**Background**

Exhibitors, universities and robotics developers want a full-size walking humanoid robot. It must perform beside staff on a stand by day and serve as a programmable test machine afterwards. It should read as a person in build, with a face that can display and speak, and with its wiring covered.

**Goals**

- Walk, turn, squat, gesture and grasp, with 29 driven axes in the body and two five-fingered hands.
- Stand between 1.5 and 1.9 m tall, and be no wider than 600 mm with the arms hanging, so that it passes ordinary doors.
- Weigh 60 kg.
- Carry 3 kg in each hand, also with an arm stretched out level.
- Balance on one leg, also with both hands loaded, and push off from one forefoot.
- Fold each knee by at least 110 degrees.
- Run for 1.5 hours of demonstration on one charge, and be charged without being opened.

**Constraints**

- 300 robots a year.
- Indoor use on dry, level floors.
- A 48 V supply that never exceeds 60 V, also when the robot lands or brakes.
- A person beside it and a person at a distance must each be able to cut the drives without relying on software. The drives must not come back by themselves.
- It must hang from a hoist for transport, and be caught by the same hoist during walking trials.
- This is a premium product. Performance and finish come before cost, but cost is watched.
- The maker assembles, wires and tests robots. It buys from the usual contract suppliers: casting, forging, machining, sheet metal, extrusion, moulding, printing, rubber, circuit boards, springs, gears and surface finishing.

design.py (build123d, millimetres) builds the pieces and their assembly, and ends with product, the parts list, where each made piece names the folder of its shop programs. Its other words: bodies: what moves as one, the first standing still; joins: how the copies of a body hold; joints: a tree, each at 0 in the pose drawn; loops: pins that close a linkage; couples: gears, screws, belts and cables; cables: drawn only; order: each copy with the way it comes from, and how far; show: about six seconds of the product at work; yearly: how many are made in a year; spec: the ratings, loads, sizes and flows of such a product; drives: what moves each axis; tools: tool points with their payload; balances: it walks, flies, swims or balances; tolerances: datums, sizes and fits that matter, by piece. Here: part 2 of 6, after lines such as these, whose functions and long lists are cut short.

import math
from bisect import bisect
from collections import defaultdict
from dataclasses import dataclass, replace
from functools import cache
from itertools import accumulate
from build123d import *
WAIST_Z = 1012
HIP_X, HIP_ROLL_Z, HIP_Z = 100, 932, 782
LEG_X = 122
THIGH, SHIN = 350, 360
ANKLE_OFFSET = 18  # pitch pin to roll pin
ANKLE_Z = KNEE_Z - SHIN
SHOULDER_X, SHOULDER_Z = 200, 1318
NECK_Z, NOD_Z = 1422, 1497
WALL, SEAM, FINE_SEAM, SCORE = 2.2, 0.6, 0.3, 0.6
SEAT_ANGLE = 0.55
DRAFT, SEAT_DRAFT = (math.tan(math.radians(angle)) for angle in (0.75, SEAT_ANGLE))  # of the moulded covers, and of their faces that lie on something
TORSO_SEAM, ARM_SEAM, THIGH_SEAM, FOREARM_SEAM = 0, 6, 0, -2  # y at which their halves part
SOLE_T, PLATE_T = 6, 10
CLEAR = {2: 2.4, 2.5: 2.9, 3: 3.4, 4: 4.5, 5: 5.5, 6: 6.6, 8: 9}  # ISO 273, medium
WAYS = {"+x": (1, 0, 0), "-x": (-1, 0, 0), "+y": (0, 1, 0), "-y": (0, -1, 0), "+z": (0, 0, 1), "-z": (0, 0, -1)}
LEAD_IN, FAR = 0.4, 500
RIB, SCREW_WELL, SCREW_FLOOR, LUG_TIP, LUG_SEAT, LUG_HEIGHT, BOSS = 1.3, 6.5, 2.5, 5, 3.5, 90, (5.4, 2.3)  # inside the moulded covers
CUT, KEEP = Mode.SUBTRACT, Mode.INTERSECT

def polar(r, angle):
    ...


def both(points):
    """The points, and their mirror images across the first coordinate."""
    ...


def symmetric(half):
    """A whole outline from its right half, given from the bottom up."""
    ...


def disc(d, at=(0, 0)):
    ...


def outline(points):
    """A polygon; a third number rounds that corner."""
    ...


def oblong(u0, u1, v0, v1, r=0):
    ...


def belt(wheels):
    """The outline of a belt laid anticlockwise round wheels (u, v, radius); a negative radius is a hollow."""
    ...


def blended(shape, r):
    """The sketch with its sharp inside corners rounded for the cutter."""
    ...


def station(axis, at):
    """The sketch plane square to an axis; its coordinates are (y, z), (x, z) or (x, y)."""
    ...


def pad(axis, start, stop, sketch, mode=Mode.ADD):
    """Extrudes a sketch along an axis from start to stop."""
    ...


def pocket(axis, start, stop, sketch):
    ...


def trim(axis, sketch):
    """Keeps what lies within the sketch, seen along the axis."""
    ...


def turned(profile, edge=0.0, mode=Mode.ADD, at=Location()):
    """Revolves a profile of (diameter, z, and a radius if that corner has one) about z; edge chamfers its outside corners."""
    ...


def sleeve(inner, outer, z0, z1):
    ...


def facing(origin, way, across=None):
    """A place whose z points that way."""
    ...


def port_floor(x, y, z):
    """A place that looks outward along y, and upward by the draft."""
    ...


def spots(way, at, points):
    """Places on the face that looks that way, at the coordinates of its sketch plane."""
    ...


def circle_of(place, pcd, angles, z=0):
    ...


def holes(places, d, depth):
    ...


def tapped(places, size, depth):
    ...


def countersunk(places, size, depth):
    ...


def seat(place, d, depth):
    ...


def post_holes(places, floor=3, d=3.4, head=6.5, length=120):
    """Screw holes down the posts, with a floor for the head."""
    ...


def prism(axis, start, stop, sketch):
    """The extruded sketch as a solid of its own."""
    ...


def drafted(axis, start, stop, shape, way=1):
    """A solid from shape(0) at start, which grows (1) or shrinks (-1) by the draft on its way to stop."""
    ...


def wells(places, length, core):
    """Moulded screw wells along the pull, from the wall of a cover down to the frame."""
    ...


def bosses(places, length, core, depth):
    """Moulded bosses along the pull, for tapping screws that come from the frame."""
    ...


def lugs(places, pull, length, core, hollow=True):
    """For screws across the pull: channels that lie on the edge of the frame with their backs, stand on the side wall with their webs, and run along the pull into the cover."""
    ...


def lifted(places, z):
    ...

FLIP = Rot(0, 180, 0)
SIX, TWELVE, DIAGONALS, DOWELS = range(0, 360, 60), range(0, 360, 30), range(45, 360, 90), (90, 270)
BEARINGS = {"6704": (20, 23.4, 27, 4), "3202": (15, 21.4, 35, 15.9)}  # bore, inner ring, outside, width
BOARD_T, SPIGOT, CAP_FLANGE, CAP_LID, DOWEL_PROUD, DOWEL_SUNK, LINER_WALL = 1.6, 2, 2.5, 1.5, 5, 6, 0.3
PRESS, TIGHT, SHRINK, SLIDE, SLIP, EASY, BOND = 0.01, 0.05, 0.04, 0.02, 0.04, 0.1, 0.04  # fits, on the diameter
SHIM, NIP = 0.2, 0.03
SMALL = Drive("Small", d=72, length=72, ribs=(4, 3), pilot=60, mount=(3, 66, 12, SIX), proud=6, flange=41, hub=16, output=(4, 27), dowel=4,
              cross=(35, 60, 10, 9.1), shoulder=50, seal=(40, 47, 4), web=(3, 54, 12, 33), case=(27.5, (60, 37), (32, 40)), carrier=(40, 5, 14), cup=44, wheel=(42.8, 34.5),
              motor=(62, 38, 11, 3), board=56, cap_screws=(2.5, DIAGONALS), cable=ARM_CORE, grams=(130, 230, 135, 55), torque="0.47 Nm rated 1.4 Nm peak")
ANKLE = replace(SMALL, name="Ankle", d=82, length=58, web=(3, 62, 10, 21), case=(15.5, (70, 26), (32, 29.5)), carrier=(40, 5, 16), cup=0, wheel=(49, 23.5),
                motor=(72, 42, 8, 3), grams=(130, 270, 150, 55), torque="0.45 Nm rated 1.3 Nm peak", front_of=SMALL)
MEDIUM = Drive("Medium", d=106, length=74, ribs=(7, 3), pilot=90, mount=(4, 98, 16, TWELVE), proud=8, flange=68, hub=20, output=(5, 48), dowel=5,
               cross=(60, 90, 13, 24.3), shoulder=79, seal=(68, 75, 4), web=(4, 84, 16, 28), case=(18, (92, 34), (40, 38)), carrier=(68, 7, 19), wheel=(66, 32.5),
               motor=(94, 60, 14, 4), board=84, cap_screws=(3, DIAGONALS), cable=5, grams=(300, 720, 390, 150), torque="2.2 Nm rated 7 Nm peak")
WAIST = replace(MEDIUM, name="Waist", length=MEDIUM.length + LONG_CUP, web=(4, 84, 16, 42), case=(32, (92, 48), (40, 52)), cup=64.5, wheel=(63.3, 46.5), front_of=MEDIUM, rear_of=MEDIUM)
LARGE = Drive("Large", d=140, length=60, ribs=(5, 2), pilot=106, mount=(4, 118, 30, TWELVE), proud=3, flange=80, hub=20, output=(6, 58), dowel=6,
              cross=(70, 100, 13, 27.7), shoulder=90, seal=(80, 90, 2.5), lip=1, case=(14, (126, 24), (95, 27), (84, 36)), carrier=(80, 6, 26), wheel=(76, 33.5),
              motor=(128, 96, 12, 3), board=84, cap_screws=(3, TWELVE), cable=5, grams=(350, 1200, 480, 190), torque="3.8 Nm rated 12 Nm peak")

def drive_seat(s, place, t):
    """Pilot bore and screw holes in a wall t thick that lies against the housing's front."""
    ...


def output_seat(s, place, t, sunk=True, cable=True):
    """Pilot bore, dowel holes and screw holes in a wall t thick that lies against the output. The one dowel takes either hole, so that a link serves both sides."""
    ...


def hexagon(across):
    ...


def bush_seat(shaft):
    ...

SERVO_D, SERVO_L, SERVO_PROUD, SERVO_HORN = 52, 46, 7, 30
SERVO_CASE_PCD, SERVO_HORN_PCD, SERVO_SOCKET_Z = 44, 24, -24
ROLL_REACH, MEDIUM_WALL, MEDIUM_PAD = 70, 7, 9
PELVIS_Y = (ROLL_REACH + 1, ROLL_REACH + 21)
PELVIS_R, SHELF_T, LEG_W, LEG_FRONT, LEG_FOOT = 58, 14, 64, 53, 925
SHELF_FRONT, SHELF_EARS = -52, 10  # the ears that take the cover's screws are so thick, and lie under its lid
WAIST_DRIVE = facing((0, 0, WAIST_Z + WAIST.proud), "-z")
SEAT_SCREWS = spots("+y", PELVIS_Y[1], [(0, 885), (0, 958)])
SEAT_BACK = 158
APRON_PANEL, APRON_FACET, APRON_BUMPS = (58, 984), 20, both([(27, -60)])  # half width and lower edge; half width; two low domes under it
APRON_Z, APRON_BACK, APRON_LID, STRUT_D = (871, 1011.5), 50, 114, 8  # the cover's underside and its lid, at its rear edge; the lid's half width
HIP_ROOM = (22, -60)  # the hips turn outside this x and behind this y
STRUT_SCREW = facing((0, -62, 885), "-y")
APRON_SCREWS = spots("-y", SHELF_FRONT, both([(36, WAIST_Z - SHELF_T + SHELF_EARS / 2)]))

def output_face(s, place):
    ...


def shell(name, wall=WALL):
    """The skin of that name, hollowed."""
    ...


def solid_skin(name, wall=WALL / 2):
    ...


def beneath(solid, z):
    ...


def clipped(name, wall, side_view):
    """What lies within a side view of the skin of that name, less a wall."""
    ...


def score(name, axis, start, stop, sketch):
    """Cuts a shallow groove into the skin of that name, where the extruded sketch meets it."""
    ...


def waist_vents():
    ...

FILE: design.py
def apron_side(less=0.0):
    """The side view of the pelvis cover between its floor and its lid, which close in by their draft."""
    (low, top), fall = APRON_Z, 200 * SEAT_DRAFT
    return outline([(APRON_BACK, low + less), (APRON_BACK, top - less), (APRON_BACK - 200, top - less - fall), (APRON_BACK - 200, low + less + fall)])


def shelf_slot():
    return outline(symmetric([(LEG_W / 2 + SEAM, SHELF_FRONT - SEAM), (LEG_W / 2 + SEAM + FAR * DRAFT, SHELF_FRONT + FAR)]))


def beside_apron():
    """The room of the hips, and what lies beside the drafted edges of the pelvis cover's floor and lid."""
    (low, top), (half, front) = APRON_Z, HIP_ROOM
    edge = lambda way, z, x, y: prism("z", z - 5, z + 5, outline([(way * x, y), (way * (x - 3), y + 130), (way * FAR, y + 130), (way * FAR, y)]))
    hip = outline([(front, 800), (200, 800), (200, 1004), (front, 1000, 14)])
    return [room for way in (1, -1) for room in (prism("x", way * half, way * FAR, hip), edge(way, low, half, front + 6), edge(way, top, APRON_LID, -SEAM / 2))]


def apron_facet(grow=0.0):
    low = APRON_Z[0]
    return prism("x", -APRON_FACET - grow, APRON_FACET + grow, outline([(-60, low - 2 + 1.4 * grow), (-130, low + 61 + 1.4 * grow), (-130, low - 30), (-60, low - 30)]))


@cache
def make_pelvis_cover():
    """Its flat lid lies close under the abdomen's flat floor, so the turning waist uncovers no opening."""
    (under, top), core = APRON_Z, clipped("pelvis", WALL / 2, apron_side(WALL / 2))
    with BuildPart() as cover:
        add(clipped("pelvis", 0, apron_side() & oblong(-FAR, -SEAM / 2, 0, 4 * FAR)))
        add(clipped("pelvis", WALL, apron_side(WALL)).cut(apron_facet(WALL)).solids(), mode=CUT)
        pad("x", -APRON_LID, APRON_LID, (apron_side() - apron_side(WALL)) & oblong(-2, FAR, 0, 4 * FAR))
        pocket("z", top - WALL - 1.3, top, shelf_slot() + waist_vents())
        for at in APRON_BUMPS:
            turned([(0, 2), (0, -2), (8, -2, 2.5), (9, 2)], at=Pos(*at, under) * Rot(0, 0, 90))
        for room in (*beside_apron(), apron_facet()):
            add(room, mode=CUT)
        half, low = APRON_PANEL
        score("pelvis", "y", -FAR, -60, oblong(-half, half, low, 1100, 8) - oblong(1.2 - half, half - 1.2, low + 1.2, 1100, 7))
        for x, y, z in (place.position for place in APRON_SCREWS):  # webs join the wells to the lid
            add(core.intersect(drafted("y", y - 1, y - 60, lambda grow: oblong(x - 3 - grow, x + 3 + grow, z, top))).solids())
        wells(APRON_SCREWS, 60, core)
        wells([STRUT_SCREW], 30, core.cut(apron_facet(WALL / 2)))
    return cover.part


@cache
def make_apron_strut():
    """Ties the pelvis cover's lower end to the pelvis plate."""
    length = PELVIS_Y[0] - STRUT_SCREW.position.Y
    with BuildPart() as strut:
        turned(sleeve(0, STRUT_D, -length, 0), 0.5)
        tapped([Pos(), Pos(0, 0, -length) * FLIP], 3, 10)
    return strut.part


def seat_hood(less):
    ends = lambda grow: belt([(x, HIP_ROLL_Z, PELVIS_R - less + grow) for x in (HIP_X, -HIP_X)])
    with BuildPart() as hood:
        extrude(station("y", PELVIS_Y[1] - less) * ends(0), amount=SEAT_BACK - PELVIS_Y[1], dir=WAYS["+y"], taper=1)
        fillet(hood.faces().sort_by(Axis.Y)[-1].edges(), 14 - less)
    return hood.part


@cache
def make_seat_cover():
    """Over the hip roll drives."""
    slots = [oblong(x + k * 9 - 2, x + k * 9 + 2, HIP_ROLL_Z + way * 8, HIP_ROLL_Z + way * 30, 1.9) for x in (HIP_X, -HIP_X) for k in range(-3, 4) for way in (1, -1)]
    with BuildPart() as cover:
        add(seat_hood(0))
        add(seat_hood(WALL), mode=CUT)
        wells(SEAT_SCREWS, 80, seat_hood(WALL / 2))
        pocket("y", SEAT_BACK - 2 * WALL, SEAT_BACK, Sketch(slots))  # air for the drives
    return cover.part


# ---------------------------------------------------------------- Hip (about the roll axis, then about the pitch axis)

YAW_FACE, HIP_BASE_R, HIP_BASE_W, HIP_BASE_TOP = -46, 57, 72, 34
YAW_DRIVE = facing((0, 0, YAW_FACE), "-z", "+y")
ROLL_OUTPUT = facing((0, ROLL_REACH, 0), "-y")
HIP_CAP_SCREWS = spots("+z", HIP_BASE_TOP, both([(27, 54)]))
HIP_BULGE, HIP_DOME = [(56, -38.5), (59.5, -3), (57, 22)], 52  # radius and height at its foot, its widest and the crease; its top
HIP_WALL, HIP_LIP = (11, 18), -39  # the wall behind the yaw drive: its front edge and its top; the top of the lip in front
BAND_R, BAND_T, BAND_PAD = 76, 6, 62
BAND_TOP = HIP_ROLL_Z + YAW_FACE - MEDIUM.proud - HIP_Z
HIP_LUG, HIP_LUGS = 10, both([polar(HIP_BASE_R - 1, -33)])  # on the lip; the inner one lets one base serve both sides
NOSE_X, NOSE_Y, NOSE_H = (-20, 2), (38, 51), 20  # the boss at the band's top; the rear one lets one band serve both sides
NOSE_AT, NOSE_SCREWS, NOSE_PLATE_T = facing((sum(NOSE_X) / 2, -NOSE_Y[1], BAND_TOP - NOSE_H / 2), "-y"), both([(6, -5), (6, 5)]), 2
HIP_BOWL_SCREWS = [NOSE_AT * Pos(0, 0, -2 * NOSE_Y[1]) * FLIP * Pos(*p) for p in NOSE_SCREWS[2:]]
YAW_OUTPUT = facing((0, 0, BAND_TOP), "-z")
PITCH_DRIVE = facing((0, 0, 0), "+x", "+y")
HIP_PITCH, PITCH_SOCKET = (-30, 110), 60  # its range; its drive's socket looks so far back from straight up


@cache
def make_hip_base():
    half = HIP_BASE_W / 2
    with BuildPart() as base:
        plan = blended(disc(2 * HIP_BASE_R) + oblong(-half, half, 0, ROLL_REACH) + [disc(HIP_LUG, p) for p in HIP_LUGS], 8)
        pad("z", YAW_FACE - MEDIUM_WALL, YAW_FACE, plan)
        pad("z", YAW_FACE, HIP_WALL[1], (plan & oblong(-FAR, FAR, HIP_WALL[0], FAR)) - disc(MEDIUM.d + 1))
        pad("z", YAW_FACE, HIP_LIP, plan - disc(MEDIUM.d + 1))
        pad("z", YAW_FACE, HIP_BASE_TOP, oblong(-half, half, 46, ROLL_REACH) - disc(MEDIUM.d + 1))
        drive_seat(MEDIUM, YAW_DRIVE, MEDIUM_WALL)
        output_seat(MEDIUM, ROLL_OUTPUT, MEDIUM_PAD, sunk=False, cable=False)
        holes(circle_of(ROLL_OUTPUT, MEDIUM.output[1], SIX, 30), 9.5, 30 - MEDIUM_PAD)
        holes(circle_of(ROLL_OUTPUT * FLIP, MEDIUM.output[1], DOWELS), MEDIUM.dowel + 2 * PRESS, 20)
        tapped(HIP_CAP_SCREWS, 3, 9)
    return base.part


def hip_bulge(less):
    """Round in front of the yaw axis, and drawn out behind it to the pelvis plate."""
    def section(less):
        (r0, z0), (r1, z1), (r2, z2) = HIP_BULGE
        foot, crease = (r0 - less - 0.4, z0 - 2 - less), (r2 - less, z2 - 0.4 * less)
        with BuildSketch() as sketch:
            with BuildLine():
                for way in (1, -1):
                    ThreePointArc(*((way * r, z) for r, z in (foot, (r1 - less, z1), crease)))
                ThreePointArc(crease, (0, HIP_DOME - less), (-crease[0], crease[1]))
                Line(foot, (-foot[0], foot[1]))
            make_face()
        return sketch.sketch
    with BuildPart() as bulge:
        revolve(Plane.XZ * (section(less) & oblong(-FAR, 0, -FAR, FAR)), Axis.Z, 180)
        add(drafted("y", 0, ROLL_REACH + less, lambda grow: section(less - grow)))
    return bulge.part


def hip_cap_openings():
    """For the base's rear wall, and on the inner side for the yaw drive's plug."""
    (front, top), back = HIP_WALL, ROLL_REACH - 1
    wall = outline([(front - SEAM, -FAR), (front - SEAM, top + SEAM), (back, top + 2), (back, FAR), (FAR, FAR), (FAR, -FAR)])
    return [prism("x", -FAR, FAR, wall), prism("x", -FAR, -36, outline([(-14, 14, 6), (-14, 34, 6), (FAR, 44), (FAR, 4)]))]


@cache
def make_hip_cap():
    with BuildPart() as cap:
        add(hip_bulge(0))
        add(hip_bulge(WALL), mode=CUT)
        pocket("z", -FAR, HIP_BULGE[0][1], disc(FAR))
        for room in hip_cap_openings():
            add(room, mode=CUT)
        lugs(HIP_CAP_SCREWS, "-y", 100, hip_bulge(WALL / 2))
    return cap.part


@cache
def make_hip_band():
    half, under, (inner, outer), (root, reach) = BAND_PAD / 2, BAND_TOP - MEDIUM_PAD, NOSE_X, NOSE_Y
    side = belt([(0, 0, BAND_R), (half, BAND_TOP - 14, 14), (-half, BAND_TOP - 14, 14)])
    with BuildPart() as band:
        pad("x", -BAND_T, BAND_T, side)
        pad("z", under, BAND_TOP, outline([(x, y, *r) for y, x, *r in symmetric([(20, -half, 16), (reach, inner), (reach, outer), (half, outer), (half, half, 16)])]))
        pad("x", inner, outer, outline(symmetric([(root, under, 7.5), (root, BAND_TOP - NOSE_H), (reach, BAND_TOP - NOSE_H), (reach, BAND_TOP)])))
        pad("x", -BAND_T, outer, blended(side + oblong(-reach, reach, 0, BAND_TOP), 8))
        pocket("x", -BAND_T, 0, disc(LARGE.d + 0.6))
        drive_seat(LARGE, PITCH_DRIVE, BAND_T)
        output_seat(MEDIUM, YAW_OUTPUT, MEDIUM_PAD, sunk=False, cable=False)
        tapped([face * Pos(*p) for face in (NOSE_AT, NOSE_AT * Pos(0, 0, -2 * reach) * FLIP) for p in NOSE_SCREWS], 3, 7)
    return band.part


@cache
def make_hip_bowl():
    """Closes the hip's bulge below, down to the drums. In front it leaves the nose free, and the way of the raised thigh."""
    inner, outer = NOSE_X
    with BuildPart() as bowl:
        add(shell("hip", 1.8))
        add(solid_skin("hip").intersect(prism("y", NOSE_Y[1], FAR, oblong(inner, outer, BAND_TOP - NOSE_H / 2, BAND_TOP))).solids())
        pocket("y", -FAR, 0, oblong(inner - SEAM, outer + SEAM, 0, FAR))
        pocket("x", outer, LEG_X - HIP_X + PLATE_X + 1.5, outline([(15, 70), (-60, 94), (-60, 70)]))
        post_holes(HIP_BOWL_SCREWS, SCREW_FLOOR)
    return bowl.part


@cache
def make_nose_plate():
    half = (NOSE_X[1] - NOSE_X[0]) / 2
    with BuildPart() as plate:
        pad("z", 0, NOSE_PLATE_T, oblong(-half, half, -NOSE_H / 2, NOSE_H / 2, 2))
        holes(spots("+z", NOSE_PLATE_T, NOSE_SCREWS), CLEAR[3], NOSE_PLATE_T)
    return plate.part


# ---------------------------------------------------------------- Thigh (about the hip, in the plane of the knee)

PLATE_X, CHANNEL, PLATE_END = 19, {-1: 6, 1: 8}, 55 - THIGH  # the link's channel in the inner and the outer plate
PITCH_WALL = PLATE_X - CHANNEL[-1]
KNEE_CRANK, CRANK_ANGLE, CRANK_T = 40, 25, 8
LEVER = polar(KNEE_CRANK, 90 + CRANK_ANGLE)
LINK_X, LINK_T, LINK_W, LINK_EYE, LINK_PLAY = 2, 10, 14, 12, 0.4
KNEE_STOPS, LEVER_EYE, CALF_HOLLOW = (-3, 131), 13, (37, -34, 20)  # the shin's frame meets the thigh plates at these angles
LINK_PIN, CRANK_PIN_D = 12, 14  # at the shin and at the crank
CRANK_SHOULDER, CRANK_PIN_LENGTH = PLATE_X - LARGE.proud - LINK_X - LINK_T / 2 - 0.5, LINK_T + 0.7
CRANK_WASHER = (19, 2)  # keeps the link on the pin
KNEE_BEARING = BEARINGS["3202"]
PITCH_OUTPUT = facing((-PLATE_X, 0, 0), "+x", "+y")
KNEE_DRIVE = facing((PLATE_X, 0, 0), "-x", "+y")
CRANK_AT = output_face(LARGE, KNEE_DRIVE) * Rot(0, 0, 60 - CRANK_ANGLE)
CRANK_PIN = polar(KNEE_CRANK, -150)
PLATE_SCREWS = [(-58, -75), (42, -80), (21, -135), (18, -180), (17, -215)]
PLATE_DOWELS = [(26, -105), (17, -257)]
CHEEK_HOLES, CHEEK_DOWELS = both([(15, 75), (15, 110)]), [(0, 68), (0, 115)]
CHEEK_R, CHEEK_X, CHEEK_ARM, CHEEK_TOP = 26, (14, 31), 9, 122
CHEEK_SPINE, CHEEK_GUIDE = (7, 106), (46, 62, 4)  # half width, top; the ribs that guide an ankle cable: from, to, height
TONGUE = 13
FRONT_POSTS, REAR_POSTS, INNER_POSTS = [(-47, -131), (-32, -200)], [(43, -118), (35, -162)], [(-38, -125), (-32, -200), (29, -162)]
THIGH_CLAMP, CLAMP_REACH, CLAMP_W, ANKLE_CABLE = (22, -197), 9, 10, 4
CABLE_BAY = 18  # degrees that the inner cover keeps from the pitch drive's socket
RIM_R, RIM_X, DISC_R = 77, (57, 76), 55
DISC_SKIRT = RIM_X[1] - PLATE_X - LARGE.length + SEAM
COVER_EDGE = [(-30, -360), (-44, -128), (50, -50), (57, -22), (57, 100)]  # where orange meets black, seen from the front
KNEE_NOTCH, KNEE_BEVEL = (18, 32), (-51.9, 6)  # half width, height; the bevel round it: where it starts in y, and its run for each mm
INNER_RIM, INNER_BACK = [(-59, -92), (-73, -54, 90), (-80, -10, 90), (-82, 22)], (-20, -52)  # the black cover's front edge, seen from the front; the corner of its rear wall


def on_shin(point, knee):
    """Where a point of the shin lies in the thigh's side view, at that angle of the knee."""
    _, y, z = (Rot(knee, 0, 0) * Pos(0, *point)).position
    return y, z - THIGH


def thigh_outline():
    """It ends in a lug: the shin's lever stops against its front, and the hollow of the calf against its back."""
    (y0, z0), (y1, z1) = on_shin(LEVER, KNEE_STOPS[0]), on_shin(CALF_HOLLOW[:2], KNEE_STOPS[1])
    (u0, v0), (u1, v1) = polar(LEVER_EYE + 5.1, 30), polar(CALF_HOLLOW[2] - 6, -18)
    return belt([(0, 0, LARGE.d / 2), (-46, -75, 21), (-140, -200, -100), (-22, PLATE_END + 7, 7), (y0, z0, -LEVER_EYE), (y0 + u0, z0 + v0, 5), (y1 + u1, z1 + v1, 6),
                 (17, PLATE_END + 7, 7), (224, -280, -200)])


def thigh_plate_features(way):
    """What both plates have; way is the side of the knee's plane on which the plate lies."""
    face = "-+"[way > 0] + "x"
    pad("x", 0, way * PLATE_X, thigh_outline())
    pocket("x", 0, way * CHANNEL[way], disc(LARGE.d - 8) + outline([(9, 0), (9, -FAR), (-90, -FAR), (-90, -92), (-50, -92), (-50, 0)]))
    pocket("x", 0, way * PLATE_X, oblong(-24, 3, -222, -100, 10))
    tapped(spots(face, way * PLATE_X, [(y, z - THIGH) for y, z in CHEEK_HOLES]), 6, PLATE_X)
    holes(spots(face, way * PLATE_X, [(y, z - THIGH) for y, z in CHEEK_DOWELS]), 5 - 2 * PRESS, PLATE_X)


@cache
def make_inner_thigh_plate():
    with BuildPart() as plate:
        thigh_plate_features(-1)
        pocket("x", -PLATE_X, 4 - PLATE_X, disc(196) - disc(LARGE.flange + 3))  # clears the hip band
        with BuildSketch(mode=Mode.PRIVATE) as window:  # above the hub the plate carries nothing
            SlotArc(Edge.make_circle(54, start_angle=-5, end_angle=185), 19)
        pocket("x", -PLATE_X, 0, window.sketch)
        output_seat(LARGE, PITCH_OUTPUT, PITCH_WALL)
        tapped(spots("+x", 0, PLATE_SCREWS), 6, PLATE_X)
        holes(spots("+x", 0, PLATE_DOWELS), 5 - 2 * PRESS, PLATE_X)
        tapped(spots("-x", -PLATE_X, [*INNER_POSTS, THIGH_CLAMP]), 3, 10)
    return plate.part


@cache
def make_outer_thigh_plate():
    with BuildPart() as plate:
        thigh_plate_features(1)
        pocket("x", 0, PLATE_X - BAND_T, disc(LARGE.d - 8))
        drive_seat(LARGE, KNEE_DRIVE, BAND_T)
        holes(spots("+x", PLATE_X, PLATE_SCREWS), CLEAR[6], PLATE_X)
        holes(spots("+x", PLATE_X, PLATE_SCREWS), 11, 6.5)
        for place in spots("-x", 0, PLATE_DOWELS):
            seat(place, 5 + 2 * PRESS, PLATE_X)
        tapped(spots("+x", PLATE_X, [*FRONT_POSTS, *REAR_POSTS, THIGH_CLAMP]), 3, 10)
    return plate.part


@cache
def make_knee_cheek():
    """Two dowels place its bore. It slides over its bearing, and the retaining compound takes up what is left of the error."""
    (inner, outer), (half, top), (low, high, rib) = CHEEK_X, CHEEK_SPINE, CHEEK_GUIDE
    with BuildPart() as cheek:
        pad("x", PLATE_X, PLATE_X + CHEEK_ARM, belt([(0, 0, CHEEK_R), (14, CHEEK_TOP - 10, 10), (-14, CHEEK_TOP - 10, 10)]))
        pad("x", PLATE_X, outer, blended(disc(2 * CHEEK_R - 4) + oblong(-half, half, 0, top, 4), 8))
        pad("x", inner, PLATE_X, disc(2 * CHEEK_R))
        pad("x", outer, outer + rib, oblong(-half, half, low, high) - oblong(-ANKLE_CABLE / 2 - 0.75, ANKLE_CABLE / 2 + 0.75, 0, FAR))
        seat(facing((inner, 0, 0), "-x"), KNEE_BEARING[2] + BOND, KNEE_BEARING[3] + EASY)
        pocket("x", inner, outer, disc(KNEE_BEARING[2] - 5))
        countersunk(spots("+x", PLATE_X + CHEEK_ARM, CHEEK_HOLES), 6, CHEEK_ARM)
        for place in spots("-x", PLATE_X, CHEEK_DOWELS):
            seat(place, 5 + 2 * PRESS, outer - PLATE_X)
    return cheek.part


@cache
def make_knee_crank():
    """One piece with its overhung pin, which has a lead-in for the link's bush."""
    pin, end = CRANK_PIN_D - PRESS, CRANK_SHOULDER + CRANK_PIN_LENGTH
    with BuildPart() as crank:
        pad("z", 0, CRANK_T, belt([(0, 0, 38), (*CRANK_PIN, 11)]))
        output_seat(LARGE, Pos(), CRANK_T)
        pad("z", CRANK_T, CRANK_SHOULDER, disc(CRANK_PIN_D + 6, CRANK_PIN))
        turned([(0, CRANK_SHOULDER), (pin, CRANK_SHOULDER), (pin, end - 1), (pin - 0.5, end), (0, end)], at=Pos(*CRANK_PIN))
        tapped([Pos(*CRANK_PIN, end)], 3, 9)
    return crank.part


@cache
def make_crank_washer():
    d, t = CRANK_WASHER
    with BuildPart() as washer:
        pad("z", 0, t, disc(d))
        countersunk([Pos(0, 0, t)], 3, t)
    return washer.part


@cache
def make_knee_link():
    with BuildPart() as link:
        pad("x", -LINK_T / 2, LINK_T / 2, blended(disc(2 * LINK_EYE) + disc(2 * LINK_EYE, (0, THIGH)) + oblong(-LINK_W / 2, LINK_W / 2, 0, THIGH), 12))
        for place, pin in zip(spots("+x", LINK_T / 2, [(0, 0), (0, THIGH)]), (LINK_PIN, CRANK_PIN_D)):
            seat(place, bush_seat(pin), LINK_T)
    return link.part


@cache
def make_knee_shaft():
    bore, _, _, width = KNEE_BEARING
    journal, middle, land, end = bore + PRESS, bore + TIGHT, CHEEK_X[0] - 1, CHEEK_X[0] + width
    with BuildPart() as shaft:
        turned([(8.5, -end), (journal, -end), (journal, -land - 1), (middle, -land), (middle, land), (journal, land + 1), (journal, end), (8.5, end)], 0.5)
    return shaft.part


def knee_hollow():
    return outline([(-FAR, -FAR), (FAR, -FAR), (FAR, -180), (27, -230, 12), (20, -318, 10), (-30, -341, 6), (-FAR, -348)])


def knee_openings():
    """Cuts a thigh cover for the cheeks, the shin's lever and the calf of the folded leg."""
    half, high = KNEE_NOTCH
    pocket("y", -FAR, 0, oblong(-half, half, -FAR, high - THIGH, 9))
    pocket("x", -FAR, FAR, knee_hollow())


def hip_ring(way, less):
    """The drum that the front (-1) or back (1) orange cover makes round the knee's drive, less a wall. Its face falls away from the seam by the draft."""
    (inner, outer), d = RIM_X, 2 * (RIM_R - less) + 1
    face = Pos(outer, 0, 0) * Rot(0, 0, way * 1.5 * SEAT_ANGLE) * facing((0, 0, 0), "+x", "+-"[way > 0] + "y")
    with BuildPart() as ring:
        turned([(0, inner - outer - 5 - less), (d, inner - outer - 5 - less), (d, -less, 8 - less), (0, -less)], at=face)
    return ring.part


def knee_bevel():
    (half, high), (y, run) = KNEE_NOTCH, KNEE_BEVEL
    return loft([station("y", y - k) * oblong(-half - k * run, half + k * run, -THIGH - 40, high - THIGH + k * run, 9 + k * run) for k in (0, 4)], mode=Mode.PRIVATE)


def thigh_half(way, points):
    with BuildPart() as cover:
        add(solid_skin("thigh", 0))
        add(hip_ring(way, 0))
        add(solid_skin("thigh", WALL), mode=CUT)
        add(hip_ring(way, WALL), mode=CUT)
        pocket("x", 0, FAR, disc(LARGE.board + 8))
        trim("y", outline([*COVER_EDGE[:2], (*COVER_EDGE[2], 25), *COVER_EDGE[3:], (FAR, 100), (FAR, -360)]))
        knee_openings()
        add(knee_bevel(), mode=CUT)
        pocket("x", -FAR, FAR, oblong(THIGH_SEAM + way * SEAM / 2, -way * FAR, -FAR, FAR))
        lugs(spots("+x", PLATE_X, points), "-+"[way > 0] + "y", 45, solid_skin("thigh"))
    return cover.part


@cache
def make_thigh_front():
    return thigh_half(-1, FRONT_POSTS)


@cache
def make_thigh_back():
    return thigh_half(1, REAR_POSTS)


def beside_inner_cover():
    """What lies beyond the black cover's edge: in front it is a slim rim that runs out at the orange cover's point; behind it closes the view."""
    knee, crotch = [(x - SEAM, z + SEAM / 2) for x, z in COVER_EDGE[:2]]
    (x, top), (x1, z1) = INNER_BACK, COVER_EDGE[2]
    rear = [(x, crotch[1] + (x - crotch[0]) * (z1 - crotch[1]) / (x1 - crotch[0])), (x, top, 8), (INNER_RIM[1][0], top + 2, 8), *INNER_RIM[2:]]
    return [prism("y", 0, way * FAR, outline([knee, crotch, *edge, (-120, 23), (-120, 100), (FAR, 100), (FAR, knee[1])])) for way, edge in ((-1, INNER_RIM), (1, rear))]


def drum_rooms():
    """Round the pitch drive. Its plug and cable stay with the hip, and sweep a bay in the cover's rear edge"""
    dome, bay = HIP_X - LEG_X - LARGE.length, outline([(0, 0), (0, FAR), (FAR, FAR), polar(FAR, 90 - PITCH_SOCKET + HIP_PITCH[0] - CABLE_BAY)])
    return [prism("x", dome + x, 0, room) for x, room in ((-1, disc(LARGE.board + 10)), (6.5, disc(LARGE.d + 6)), (-3, bay))]


@cache
def make_thigh_inner():
    with BuildPart() as cover:
        add(shell("thigh"))
        for room in beside_inner_cover() + drum_rooms():
            add(room, mode=CUT)
        knee_openings()
        wells(spots("-x", -PLATE_X, INNER_POSTS), 80, solid_skin("thigh"))
    return cover.part


@cache
def make_cable_clamp():
    """Holds an ankle cable above or below the knee. Its screw is at the origin."""
    near, far = ANKLE_CABLE / 2 - CLAMP_REACH, -ANKLE_CABLE / 2 - CLAMP_REACH
    with BuildPart() as clamp:
        pad("y", -CLAMP_W / 2, CLAMP_W / 2, outline([(4.5, 0), (4.5, 3, 1), (near + 2, 3, 0.5), (near + 2, ANKLE_CABLE + 1.5, 1.5), (far - 2, ANKLE_CABLE + 1.5, 2.5), (far - 2, 0)]))
        pocket("y", -CLAMP_W / 2, CLAMP_W / 2, oblong(far, near, -5, ANKLE_CABLE, 1.5))
        holes([Pos(0, 0, 3)], CLEAR[3], 3)
    return clamp.part


def clamp_places(x, at):
    return [facing((way * x, *at), "-+"[way > 0] + "x", "-+"[at[0] > 0] + "y") for way in (1, -1)]


@cache
def make_hip_disc():
    """Lies on the knee drive's cap; z = 0 is that face."""
    with BuildPart() as cover:
        turned([(0, 0), (2 * DISC_R - 10, 0), (2 * DISC_R - 5, DISC_SKIRT), (2 * DISC_R, DISC_SKIRT), (2 * DISC_R, DISC_SKIRT + 2), (2 * DISC_R - 8, 2.2, 5), (0, 3)])
    return cover.part


# ---------------------------------------------------------------- Shin (about the knee)

SHIN_X, CALF_R, CALF_FLOOR = 20, ANKLE.d / 2 + 4, 4
ANKLE_DRIVES = {"upper": (-1, -96), "lower": (1, -182)}  # side of the crank, height
ANKLE_FACE = ANKLE.length / 2 - 6  # set back, so that the cranks lie inside the calf
ANKLE_CRANK, ANKLE_CRANK_T = 48, 6
FORK_R, FORK_GAP, ANKLE_PIN = 13, 26, 10
BALL_D, BALL_OFF, BALL_NECK, STUD, ROD_END, ROD_GRIP, ROD_D, ROD_THREAD = 13, 7, 6, 8, 24, 9, 8, (6, 17)  # the last: size, and the length that is turned down for it
CRANK_BALL_X = ANKLE_FACE + ANKLE.proud + ANKLE_CRANK_T + BALL_OFF
HEEL_X, HEEL_Y = CRANK_BALL_X - BALL_OFF, 45  # the rods hang plumb, which leaves the swing of their ball ends to the foot's roll

SHIN_FRONT_POSTS = [place for way in (1, -1) for place in spots("-+"[way > 0] + "x", way * SHIN_X, [(-30, -42), (-27, -232)])]
SHIN_PAD = (21, -293, -270)  # for the back cover's lower screw: y, from and to in z
SHIN_REAR_POSTS = spots("+y", CALF_R, [(0, sum(z for _, z in ANKLE_DRIVES.values()) / 2)]) + spots("+y", SHIN_PAD[0], [(0, SHIN_PAD[1] + 4.5)])
SHIN_SEAM = [(0, -FAR), (0, -285), (10, -206), (10, FAR)]  # in the side view
SET_SCREW = 5  # the pins at the knee's lever and at the ankle are each locked by one
LEVER_SET_SCREW = facing((5 - TONGUE, LEVER[0] - LINK_PIN / 2 - SET_SCREW, LEVER[1]), "-y")
ANKLE_SET_SCREW = facing((SHIN_X - 3.5, -ANKLE_PIN / 2 - SET_SCREW, -SHIN), "-y")
SHIN_CLAMP, SHIN_CLAMP_X = (-CLAMP_REACH, -46), ANKLE_FACE + CALF_FLOOR


def ankle_drive(which):
    way, z = ANKLE_DRIVES[which]
    return facing((way * ANKLE_FACE, 0, z), "-+"[way > 0] + "x", "+y")


def rod_length(which):
    """Between the balls."""
    return math.hypot(SHIN + ANKLE_DRIVES[which][1], CRANK_BALL_X - HEEL_X - BALL_OFF, ANKLE_CRANK - HEEL_Y)


@cache
def make_shin_frame():
    (_, upper), (_, lower) = ANKLE_DRIVES.values()
    with BuildPart() as frame:
        pad("x", -SHIN_X, SHIN_X, belt([(*LEVER, LEVER_EYE), (-133, -5, -100), (0, upper, CALF_R), (0, lower, CALF_R), (-113, -326, -100), (0, -SHIN, FORK_R), (113, -326, -100),
                                        (0, lower, CALF_R), (0, upper, CALF_R), (*CALF_HOLLOW[:2], -CALF_HOLLOW[2]), (0, 0, 17)]))
        y, low, high = SHIN_PAD
        pad("x", -SHIN_X, SHIN_X, outline([(0, high), (y, high), (y, low, 5), (12, low - 36), (0, low - 36)]))
        for way in (1, -1):
            pocket("x", way * TONGUE, way * SHIN_X, outline([(-60, -30), (-5.5, -30), (60, -85), (60, 70), (-60, 70)]))
        pad("x", -CHEEK_X[0], CHEEK_X[0], disc(19))  # bears on the inner races
        boss = oblong(SHIN_CLAMP[0] - 5, 4.5, SHIN_CLAMP[1] - 20, SHIN_CLAMP[1] + CLAMP_W / 2, 2)  # for a cable clamp
        for way, z in ANKLE_DRIVES.values():
            pad("x", way * SHIN_X, way * SHIN_CLAMP_X, blended(disc(2 * CALF_R - 1, (0, z)) + boss, 6.5) if z == upper else disc(2 * CALF_R - 1, (0, z)) + (boss - disc(ANKLE.d + 1, (0, upper))))
        for which, (way, z) in ANKLE_DRIVES.items():
            pocket("x", -way * FAR, way * ANKLE_FACE, disc(ANKLE.d + 1, (0, z)))
            drive_seat(ANKLE, ankle_drive(which), CALF_FLOOR)
        pocket("x", -SHIN_X, SHIN_X, belt([(0, -255, 16), (0, -305, 7)]))
        pocket("y", -FAR, FAR, oblong(LINK_X - LINK_T / 2 - LINK_PLAY, LINK_X + LINK_T / 2 + LINK_PLAY, -12, 100, 4.5))
        pocket("y", -FAR, FAR, oblong(-FORK_GAP / 2, FORK_GAP / 2, -FAR, 25 - SHIN, 5.5))
        seat(facing((CHEEK_X[0], 0, 0), "+x"), KNEE_BEARING[0], 2 * CHEEK_X[0])
        holes(spots("+x", TONGUE, [LEVER]), LINK_PIN - 2 * PRESS, 2 * TONGUE)
        holes(spots("+x", SHIN_X, [(0, -SHIN)]), ANKLE_PIN - 2 * PRESS, 2 * SHIN_X)
        tapped(lifted([LEVER_SET_SCREW, ANKLE_SET_SCREW], 6), 3, SET_SCREW + 8)
        tapped(SHIN_FRONT_POSTS + clamp_places(SHIN_CLAMP_X, SHIN_CLAMP), 3, 10)
        tapped(SHIN_REAR_POSTS, 3, 9)
    return frame.part


@cache
def make_ankle_crank():
    with BuildPart() as crank:
        pad("z", 0, ANKLE_CRANK_T, belt([(0, 0, 20), (ANKLE_CRANK, 0, STUD)]))
        output_seat(ANKLE, Pos(), ANKLE_CRANK_T)
        tapped([Pos(ANKLE_CRANK, 0, ANKLE_CRANK_T)], STUD, ANKLE_CRANK_T)
    return crank.part


@cache
def make_ankle_rod(which):
    (thread, end), length = ROD_THREAD, round(rod_length(which) - 2 * (ROD_END - ROD_GRIP))
    with BuildPart() as rod:
        turned([(0, 0), (thread, 0), (thread, end), (ROD_D, end + 2), (ROD_D, length - end - 2), (thread, length - end), (thread, length), (0, length)], 0.7)
    return rod.part


def eye(ball, outside, width):
    """The ring of a rod end, about y; its shank runs along +z."""
    pad("y", -width / 2, width / 2, disc(outside))
    Sphere(ball / 2 + 0.03, mode=CUT)


@cache
def make_rod_end():
    thread, floor = ROD_THREAD[0], ROD_END - ROD_GRIP - 2
    with BuildPart() as end:
        turned([(0, 7.5), (4.8, 7.5), (4.8, 9), (9, 13), (9, ROD_END), (thread, ROD_END), (thread, floor), (0, floor)])
        eye(BALL_D, 17, 5)
    return end.part


@cache
def make_ball_stud(ball, neck, off, thread, length):
    """The ball is at the origin and the stud points to -z."""
    with BuildPart() as stud:
        Sphere(ball / 2)
        turned([(0, 0), (neck, 0), (neck, 1 - off), (thread + 3, 1 - off), (thread + 3, -off), (thread, -off), (thread, -off - length), (0, -off - length)])
        pocket("z", ball / 3, ball, disc(ball))
        pocket("z", 0, ball, hexagon(thread / 2 + 1))
    return stud.part


def shin_openings(way):
    """What is cut from the front (-1) or back (1) of the shin's cover: all beyond its seam, and the room for the cheeks, the cable clamps and the cranks."""
    beyond = outline([*((y + way * SEAM / 2, z) for y, z in SHIN_SEAM), (-way * FAR, FAR), (-way * FAR, -FAR)])
    if way < 0:
        cheeks, clamps = outline([(-34, 90), (-34, -12, 10), (-14, -29, 10), (20, -53), (20, 90)]), oblong(SHIN_CLAMP[0] - 6, 20, SHIN_CLAMP[1] - CLAMP_W / 2 - 1, -20, 3)
        return [prism("x", -FAR, FAR, beyond + cheeks + clamps)]
    windows = [prism("x", side * (ANKLE_FACE + 3), side * FAR, outline([(-20, -278), (FAR, -290), (FAR, z + 60), (-20, z + 48)])) for side, z in ANKLE_DRIVES.values()]
    return [prism("x", -FAR, FAR, beyond), *windows]


def calf_ends():
    """The back cover clears the folded thigh and the heel."""
    return [prism("x", -FAR, FAR, outline(points)) for points in ([(9, -47), (120, -148), (120, 60), (9, 60)], [(2, -329), (120, -288), (120, -400), (2, -400)])]


def shin_half(way, screws):
    """The front (-1) or back (1) of the shin's cover."""
    with BuildPart() as cover:
        add(shell("shin"))
        for room in shin_openings(way) + calf_ends() * (way > 0):
            add(room, mode=CUT)
        if way < 0:
            lugs(screws, "-y", 45, solid_skin("shin"))
        else:
            wells(screws, 30, solid_skin("shin"))
    return cover.part


@cache
def make_shin_front():
    return shin_half(-1, SHIN_FRONT_POSTS)


@cache
def make_shin_back():
    return shin_half(1, SHIN_REAR_POSTS)


# ---------------------------------------------------------------- Ankle and foot (heights from the floor)

ROLL_Z, YOKE_GAP, DECK = ANKLE_Z - ANKLE_OFFSET, 40, SOLE_T + PLATE_T
CROSS_X, CROSS_Y = FORK_GAP / 2 - 1.1, YOKE_GAP / 2 - 1.1  # room for a bush's flange and 0.1 of play
YOKE_X, YOKE_Y, HEEL_WAIST, HEEL_BOSS = 25, (-30, HEEL_Y + 9), 15, 14  # the last two: the heel arm's half width under its ball studs, and their bosses
YOKE_SCREWS, YOKE_SET_SCREW = both([(17, -11), (17, 11)]), Pos(0, 26, ROLL_Z + ANKLE_PIN / 2 + SET_SCREW)
SHOE_SCREWS = [*both([(24, -125)]), (0, -72), (0, 63)]
COLLAR_Z, WELT_Z = 56, 15


@cache
def make_ankle_cross():
    half, bore = CROSS_X, bush_seat(ANKLE_PIN)
    with BuildPart() as cross:
        pad("x", -half, half, blended(disc(22) + outline(symmetric([(CROSS_Y, -40), (CROSS_Y, -7)])), 5.5))
        trim("y", belt([(0, -ANKLE_OFFSET, half), (0, 40, half)]))
        seat(facing((half, 0, 0), "+x"), bore, 2 * half)
        seat(facing((-half, 0, 0), "-x"), bore, 1)
        seat(facing((0, CROSS_Y, -ANKLE_OFFSET), "+y"), bore, 2 * CROSS_Y)
        seat(facing((0, -CROSS_Y, -ANKLE_OFFSET), "-y"), bore, 1)
    return cross.part


@cache
def make_ankle_yoke():
    front, back = YOKE_Y
    gap, top, corner = YOKE_GAP / 2, ROLL_Z + 11, 6.5
    with BuildPart() as yoke:
        pad("x", -YOKE_X, YOKE_X, outline([(front, DECK), (back, DECK), (back, ANKLE_Z + 8, 8), (back - 18, ANKLE_Z + 8, 7), (back - 18, top, corner), (gap, top, 2),
                                            (gap, DECK + 14, corner), (-gap, DECK + 14, corner), (-gap, top, 2), (front, top, 4)]))
        pad("x", -HEEL_X, HEEL_X, disc(HEEL_BOSS, (HEEL_Y, ANKLE_Z)))
        pocket("x", -YOKE_X, YOKE_X, oblong(28, back - 7, DECK + 8, ROLL_Z - 10, corner))
        for way in (1, -1):
            pocket("x", way * HEEL_WAIST, way * YOKE_X, oblong(25, FAR, 0, ANKLE_Z - 12, 10))
        holes(spots("-y", front, [(0, ROLL_Z)]), ANKLE_PIN - 2 * PRESS, back - front)
        tapped(spots("+x", HEEL_X, [(HEEL_Y, ANKLE_Z)]) + spots("-x", -HEEL_X, [(HEEL_Y, ANKLE_Z)]), STUD, 13)
        tapped(spots("-z", DECK, YOKE_SCREWS), 5, 14)
        tapped(lifted([YOKE_SET_SCREW], 6), 3, SET_SCREW + 8)
    return yoke.part


def footprint(less):
    return belt([(0, -132, 48 - less), (341, -10, -300 - less), (0, 38, 41 - less), (-341, -10, -300 - less)])


@cache
def make_foot_plate():
    """The ankle's peak torque, all on the toes, bends it with 80 MPa at the yoke."""
    with BuildPart() as plate:
        pad("z", SOLE_T, DECK, footprint(7) - oblong(-14, 14, -160, -84, 10))
        countersunk(spots("-z", SOLE_T, YOKE_SCREWS), 5, PLATE_T)
        holes(spots("-z", SOLE_T, SHOE_SCREWS), CLEAR[3], PLATE_T)
    return plate.part


@cache
def make_sole():
    with BuildPart() as sole:
        pad("z", 0, SOLE_T, footprint(-1))
        holes(spots("-z", 0, SHOE_SCREWS), 8, SOLE_T)
        holes(spots("-z", 0, YOKE_SCREWS), 12, SOLE_T)
    return sole.part


def shoe_collar():
    return prism("x", -FAR, FAR, outline([(-79, 130), (-40, COLLAR_Z, 14), (120, COLLAR_Z), (120, 130)]))


@cache
def make_shoe():
    with BuildPart() as shoe:
        add(solid_skin("shoe", 0))
        add(beneath(solid_skin("shoe", -SCORE), WELT_Z))
        add(solid_skin("shoe", WALL), mode=CUT)
        _, y = SHOE_SCREWS[-1]
        add(solid_skin("shoe").intersect(drafted("z", DECK + 1, 80, lambda grow: oblong(-RIB / 2 - grow, RIB / 2 + grow, y + 1.5, y + 30))).solids())
        bosses(spots("+z", DECK, SHOE_SCREWS), 70, solid_skin("shoe"), 11)
        pocket("x", -FAR, FAR, oblong(-FAR, FAR, -100, SOLE_T))
        add(shoe_collar(), mode=CUT)
        pocket("z", 40, 100, oblong(-YOKE_X - 2, YOKE_X + 2, -52, 20, 12))
    return shoe.part


# ---------------------------------------------------------------- Torso, in heights from the floor

BASE_Z, BASE_FRONT, BASE_R = (WAIST_Z + 1, WAIST_Z + WAIST.proud), -58, 8
SIDE_X, SIDE_Y, TOP_Z = (80, 88), (-45, 72), (1361, 1369)
SIDE_MID = sum(SIDE_X) / 2
BASE_SCREWS, TOP_SCREWS = both([(SIDE_MID, -34), (SIDE_MID, 12), (SIDE_MID, 58)]), both([(SIDE_MID, -33), (SIDE_MID, 33)])
BASE_DOWELS, TOP_DOWELS, FRAME_DOWEL = both([(SIDE_MID, -11), (SIDE_MID, 35)]), both([(SIDE_MID, 24)]), (4, 12)
TUBE_D, TUBE_PCD, TUBE_ANGLES, SMALL_WALL, SMALL_PAD = (SMALL.d + 1, 84), 78.5, (30, 150, 210, 330), 5, 7
TUBE_DOWELS, TUBE_DOWEL = (195, 345), (3, 12)  # they place a drive's tube and take its torque
TUBE_WAIST = (2.5, 9, 17)  # its wall between the ends, and the length of the front and the rear end
SHOULDER_REACH = 62
SHOULDER_FACE = SHOULDER_X - SHOULDER_REACH - SMALL.proud
SHOULDER_TUBE = SHOULDER_FACE - SIDE_X[1]
SHOULDER_DRIVE = facing((SHOULDER_FACE, 0, SHOULDER_Z), "+x", "+y")
BULKHEAD_T, FAN_PLATE_T = 3, 2
BULKHEAD_Y = SIDE_Y[0] - BULKHEAD_T
BULKHEAD_SCREWS = both([(SIDE_MID, 1112), (SIDE_MID, 1258)])
CHEST_POSTS = both([(100, 1135), (106, 1266)])
RAILS, RAIL_D = [(22, 1116), (58, 1116)], 12
BATTERY, BATTERY_Y, BATTERY_Z = (152, 86, 156), 0, 1122
BATTERY_SCREWS = both([(SIDE_MID, 1145), (SIDE_MID, 1255)])
CHARGE_AT, CHARGE_D, CHARGE_Y = (48, 1150), 20, 113
DOOR, DOOR_SCREWS = (92, 1117, 1283), [(0, 1140), (0, 1260)]
FAN_PLATE_SCREWS, FANS, FAN_Z, FAN_PITCH = both([(SIDE_MID, 1297), (SIDE_MID, 1351)]), (-47, 47), 1324, 50
FAN_D, FAN_SLOT = 56, (5, 7.5)  # the slots behind a fan: width, pitch
FAN_HOLES = [(x + way * FAN_PITCH / 2, FAN_Z + way * FAN_PITCH / 2) for x in FANS for way in (1, -1)]
BACK_POSTS = spots("+y", SIDE_Y[1], both([(SIDE_MID, 1085)])) + spots("+y", SIDE_Y[1] + FAN_PLATE_T, both([(SIDE_MID, FAN_Z)]))
BELT_POSTS = {-1: [(-38, 1043)], 1: [(65, 1043)]}  # front, back
AIR_INLETS = {-1: (-26, -7), 1: (8, 42)}  # slots in the flanks, from and to in y; more air rises past the computers from the open pelvis
EYE_X, EYE_Z, EYE_FOOT, EYE_D, EYE_WIRE, EYE_SHANK, EYE_COLLAR = 92, 1442, 1399, 31, 6, 16, (14, 10)
POST_D, POST_FLANGE, POST_PILOT, POST_PCD = 16, (40, 5), (10, 3), 30  # the post under each lifting eye
DECK_POSTS = {way: spots("+z", TOP_Z[1], both([(66, way * 37)])) for way in (-1, 1)}
BUTTON_D, BUTTON_LENGTH, LENS_LENGTH, NECK_HOLE = 16, 22, 14, 108
PANEL_NUTS = {BUTTON_D: "Button nut", 12: "Fisheye nut", 8: "Camera nut"}
# What lies sunk in the ports of the collar's front (-1) and back (1): piece, the floor of its port, the port's diameter
DECK_PORTS = {-1: [("Fisheye camera", port_floor(-51, -78.2, 1378), 20, 12), ("Collar camera", port_floor(0, -82, 1378), 15, 8), ("Fisheye camera", port_floor(51, -78.2, 1378), 20, 12)],
              1: [(name, port_floor(x, 76, 1382), BUTTON_D + 3, BUTTON_D) for name, x in (("Deck button", -40), ("Power button", 0), ("Deck button", 40))]}
CHEST_EDGE = [(62, 1024, 40), (126, 1102), (170, 1150)]  # where white meets black, seen from the front
FLANK_DROP = 1.3  # the black edge lies so much lower at the seam
DECK_EDGE = [(60, 1364, 14), (80, 1398, 10), (120, 1404)]
ARMHOLE_R, ARMHOLE_FLOOR = 61, 128
LAMP_LEAD_Z = SHOULDER_Z - TUBE_D[1] / 2 - 4
ARC_OUTER, ARC_INNER = [(0, 1255), (45, 1254), (72, 1241), (98, 1207), (116, 1166)], [(0, 1243), (43, 1243), (69, 1232), (95, 1202), (114, 1165)]
POWER_BOARD, POWER_AT, POWER_HOLES, STANDOFF = (140, 80), facing((0, SIDE_Y[0], 1228), "+y", "-x"), both([(64, -34), (64, 34)]), 8
# The power board's sockets: x, lower (-1) or upper (1) edge
POWER_SOCKETS = {"waist": (53, -1), "left arm": (50, 1), "right arm": (-50, 1), "neck": (0, 1)}
# Its upright sockets and headers: x and height on the board
BRAKE_SOCKETS = {"left brake": (60, 10), "right brake": (-37, 26)}
POWER_HEADERS = {"left lamp": (64, 22), "left fan": (37, 34), "chest lamp": (28, 34), "reset": (19, 34), "key": (11, 34), "stop": (-13, 34), "radio": (-25, 34), "right fan": (-37, 34),
                 "right lamp": (-64, 22), "vision": (20, 20), "contactor": (37, -34), "legs": (23, -34), "logic": (-44, -34), "motion": (-24, -20), "buses": (-17, -8)}
PIN_ROW = Pos(0, -2)  # of a small header, from the middle of its body
DIFFUSER, CHEST_LAMP = 2.8, (98, 2)  # thickness; half length and thickness of the strip behind it
# Boxed units on the bulkhead: width, height, depth; place; tapped holes
UNITS = {
    "Motion computer": ((130, 66, 36), facing((0, BULKHEAD_Y, 1140), "-y"), tuple(both([(26, -26), (58, 26)]))),
    "Vision computer": ((110, 86, 40), facing((0, BULKHEAD_Y, 1228), "-y"), tuple(both([(46, -36), (46, 36)]))),
    "Contactor": ((40, 44, 38), facing((56, SIDE_Y[0], 1132), "+y", "-x"), ((0, -15), (0, 15))),
    "Fuse block": ((56, 46, 36), facing((0, SIDE_Y[0], 1154), "+y", "-x"), ((0, -15), (0, 5))),
    "Battery dock": ((36, 44, BATTERY_Y - SIDE_Y[0]), facing((-54, SIDE_Y[0], 1132), "+y", "-x"), ((0, -15), (0, 15))),
}
# Flat copper bars join dock, contactor, fuse block and power board. They lie in one plane, and their screws are reached through the battery's door.
BAR_W, BAR_T, BAR_SCREW, BAR_SPANS, TERMINAL = 10, 2, (4, 8), {"Short": 20, "Long": 84}, (9, 8)  # a terminal on the board: width, height
TERMINAL_PINS = both([(2.8, -2.8), (2.8, 2.8)])
BAR_Y = SIDE_Y[0] + STANDOFF + BOARD_T + TERMINAL[1]
BARS = [  # kind, x and z of its first hole, the way it runs, and what it joins
    ("Long", (-42, 1120), "+x", ("Battery dock", "Contactor")),  # plus
    ("Short", (22, 1146), "+x", ("Fuse block", "Contactor")),  # switched plus
    ("Short", (-42, 1146), "+x", ("Battery dock", "Fuse block")),  # minus
    ("Short", (7, 1173.5), "+z", ("Fuse block", "Power board")),  # fused plus
    ("Short", (-7, 1173.5), "+z", ("Fuse block", "Power board")),  # minus
]
BRAKE, BRAKE_AT, BRAKE_HOLES = (66, 26, 24), facing((SIDE_X[1], 13, 1198), "+x"), ((-24, 0), (24, 0))
RADIO, RADIO_AT, RADIO_HOLES = (44, 22, 12), facing((0, -32, TOP_Z[0]), "-z"), ((-17, 0), (17, 0))
NECK_SERVO = facing((0, 0, NECK_Z - SERVO_PROUD), "+z")


def base_outline():
    return oblong(-SIDE_X[1], SIDE_X[1], BASE_FRONT, SIDE_Y[1], BASE_R)


@cache
def make_torso_base():
    with BuildPart() as base:
        pad("z", *BASE_Z, base_outline())
        drive_seat(WAIST, WAIST_DRIVE, MEDIUM_WALL)
        countersunk(spots("-z", BASE_Z[0], BASE_SCREWS), 3, MEDIUM_WALL)
        holes(spots("+z", BASE_Z[1], BASE_DOWELS), FRAME_DOWEL[0] - 2 * PRESS, MEDIUM_WALL)
        for way in (1, -1):
            pocket("z", BASE_Z[0] + 1.5, BASE_Z[1], oblong(way * 58, way * 73, -40, 58, 6.5))  # blind, as the underside sweeps over the pelvis
    return base.part


@cache
def make_torso_side():
    """x = 0 is its middle."""
    half = (SIDE_X[1] - SIDE_X[0]) / 2
    front, back = SIDE_Y
    with BuildPart() as side:
        pad("x", -half, half, oblong(front, back, BASE_Z[1], TOP_Z[0]))
        for z0, z1 in ((1052, 1102), (1130, 1192), (1204, 1268)):
            pocket("x", -half, half, oblong(front + 16, back - 16, z0, z1, 10))
        pocket("x", -half, half, disc(TUBE_D[0], (0, SHOULDER_Z)))
        holes(circle_of(facing((half, 0, SHOULDER_Z), "+x", "+y"), TUBE_PCD, TUBE_ANGLES), CLEAR[3], 2 * half)
        holes(circle_of(facing((half, 0, SHOULDER_Z), "+x", "+y"), TUBE_PCD, TUBE_DOWELS), TUBE_DOWEL[0] + 2 * PRESS, 2 * half)
        holes(spots("+x", half, RAILS), CLEAR[4], 2 * half)
        holes([Pos(-SIDE_MID, 0, 0) * BRAKE_AT * Pos(*p) for p in BRAKE_HOLES], CLEAR[3], 2 * half)
        tapped(spots("+x", half, BELT_POSTS[-1] + BELT_POSTS[1]), 3, 2 * half)
        on_edge = lambda points: sorted({(0, v) for _, v in points})
        tapped(spots("-z", BASE_Z[1], on_edge(BASE_SCREWS)), 3, 13)
        tapped(spots("+z", TOP_Z[0], on_edge(TOP_SCREWS)), 4, 12)
        holes(spots("-z", BASE_Z[1], on_edge(BASE_DOWELS)) + spots("+z", TOP_Z[0], on_edge(TOP_DOWELS)), FRAME_DOWEL[0] + 2 * PRESS, 8)
        tapped(spots("-y", front, on_edge(BULKHEAD_SCREWS)), 4, 11)
        tapped(spots("+y", back, on_edge(BATTERY_SCREWS)), 4, 11)
        tapped(spots("+y", back, on_edge(FAN_PLATE_SCREWS + [(0, p.position.Z) for p in BACK_POSTS])), 3, 10)
    return side.part


@cache
def make_torso_top():
    t = TOP_Z[1] - TOP_Z[0]
    with BuildPart() as top:
        pad("z", *TOP_Z, blended(oblong(-EYE_X, EYE_X, SIDE_Y[0], 50, 6) + Sketch([disc(POST_FLANGE[0] + 4, p) for p in both([(EYE_X, 0)])]), 8))
        holes(spots("+z", TOP_Z[1], TOP_SCREWS), CLEAR[4], t)
        holes(spots("+z", TOP_Z[1], TOP_DOWELS), FRAME_DOWEL[0] - 2 * PRESS, t)
        for place in spots("+z", TOP_Z[1], both([(EYE_X, 0)])):
            seat(place, POST_PILOT[0] + 2 * PRESS, t)
            tapped(circle_of(place, POST_PCD, DIAGONALS), 4, t)
        tapped(DECK_POSTS[-1] + DECK_POSTS[1], 3, t)
        holes(circle_of(facing((0, 0, TOP_Z[1]), "+z"), SERVO_CASE_PCD, DIAGONALS), CLEAR[3], t)
        holes([RADIO_AT * Pos(*p) for p in RADIO_HOLES], CLEAR[3], t)
        pocket("z", *TOP_Z, oblong(-16, 16, 27, 41, 6.5))
        for way in (1, -1):
            pocket("z", *TOP_Z, oblong(way * 36, way * 68, -30, 24, 8))
    return top.part


@cache
def make_bulkhead():
    with BuildPart() as plate:
        pad("y", BULKHEAD_Y, SIDE_Y[0], outline(symmetric([(92, 1100, 5), (107, 1128, 5), (114, 1274, 5)])))
        holes(spots("-y", BULKHEAD_Y, BULKHEAD_SCREWS), CLEAR[4], BULKHEAD_T)
        holes(spots("-y", BULKHEAD_Y, CHEST_POSTS), CLEAR[3], BULKHEAD_T)
        for name, (_, place, points) in UNITS.items():
            screws = [place * Pos(*p, -BULKHEAD_T) * FLIP for p in points]
            holes(screws, CLEAR[3], BULKHEAD_T) if "computer" in name else countersunk(screws, 3, BULKHEAD_T)
        holes([POWER_AT * Pos(*p) for p in POWER_HOLES], CLEAR[3], BULKHEAD_T)
        pocket("y", BULKHEAD_Y, SIDE_Y[0], oblong(-32, 32, 1177, 1188, 5) + oblong(-38, 38, 1202, 1256, 8))
    return plate.part


@cache
def make_fan_plate():
    y = SIDE_Y[1] + FAN_PLATE_T
    with BuildPart() as plate:
        pad("y", SIDE_Y[1], y, oblong(-SIDE_X[1] - 1, SIDE_X[1] + 1, FAN_Z - 33, FAN_Z + 33, 4))
        holes(spots("+y", y, [(x, FAN_Z) for x in FANS]), FAN_D, FAN_PLATE_T)
        holes(spots("+y", y, [(0, FAN_Z)]), 22.3, FAN_PLATE_T)  # IEC 60947-5-1 panel hole
        holes(spots("+y", y, FAN_PLATE_SCREWS + FAN_HOLES + both([(SIDE_MID, FAN_Z)])), CLEAR[3], FAN_PLATE_T)
    return plate.part


@cache
def make_battery_rail():
    with BuildPart() as rail:
        turned(sleeve(0, RAIL_D, -SIDE_X[0], SIDE_X[0]), 0.5)
        tapped([Pos(0, 0, SIDE_X[0]), Pos(0, 0, -SIDE_X[0]) * FLIP], 4, 13)
    return rail.part


def drive_tube(length):
    """Holds a small drive, whose front lies at z = 0, and reaches back by length."""
    inner, outer = TUBE_D
    pilot, floor = SMALL.pilot + SLIP, SPIGOT - NIP
    turned([(SMALL.shoulder, SMALL_WALL), (outer, SMALL_WALL), (outer, -length), (inner, -length), (inner, 0), (pilot, 0), (pilot, floor), (SMALL.shoulder, floor)], LEAD_IN)
    turned(sleeve(inner + 2 * TUBE_WAIST[0], outer + 2, TUBE_WAIST[2] - length, -TUBE_WAIST[1]), mode=CUT)
    countersunk(circle_of(Pos(), SMALL.mount[1], SIX, SMALL_WALL), SMALL.mount[0], SMALL_WALL)
    tapped(circle_of(Pos(0, 0, -length) * FLIP, TUBE_PCD, TUBE_ANGLES), 3, 13)
    holes(tube_dowels(length), TUBE_DOWEL[0] - 2 * PRESS, TUBE_DOWEL[1] / 2 + 1)


def tube_dowels(length):
    return circle_of(Pos(0, 0, -length) * FLIP, TUBE_PCD, TUBE_DOWELS)


@cache
def make_shoulder_tube():
    with BuildPart() as tube:
        drive_tube(SHOULDER_TUBE)
    return tube.part
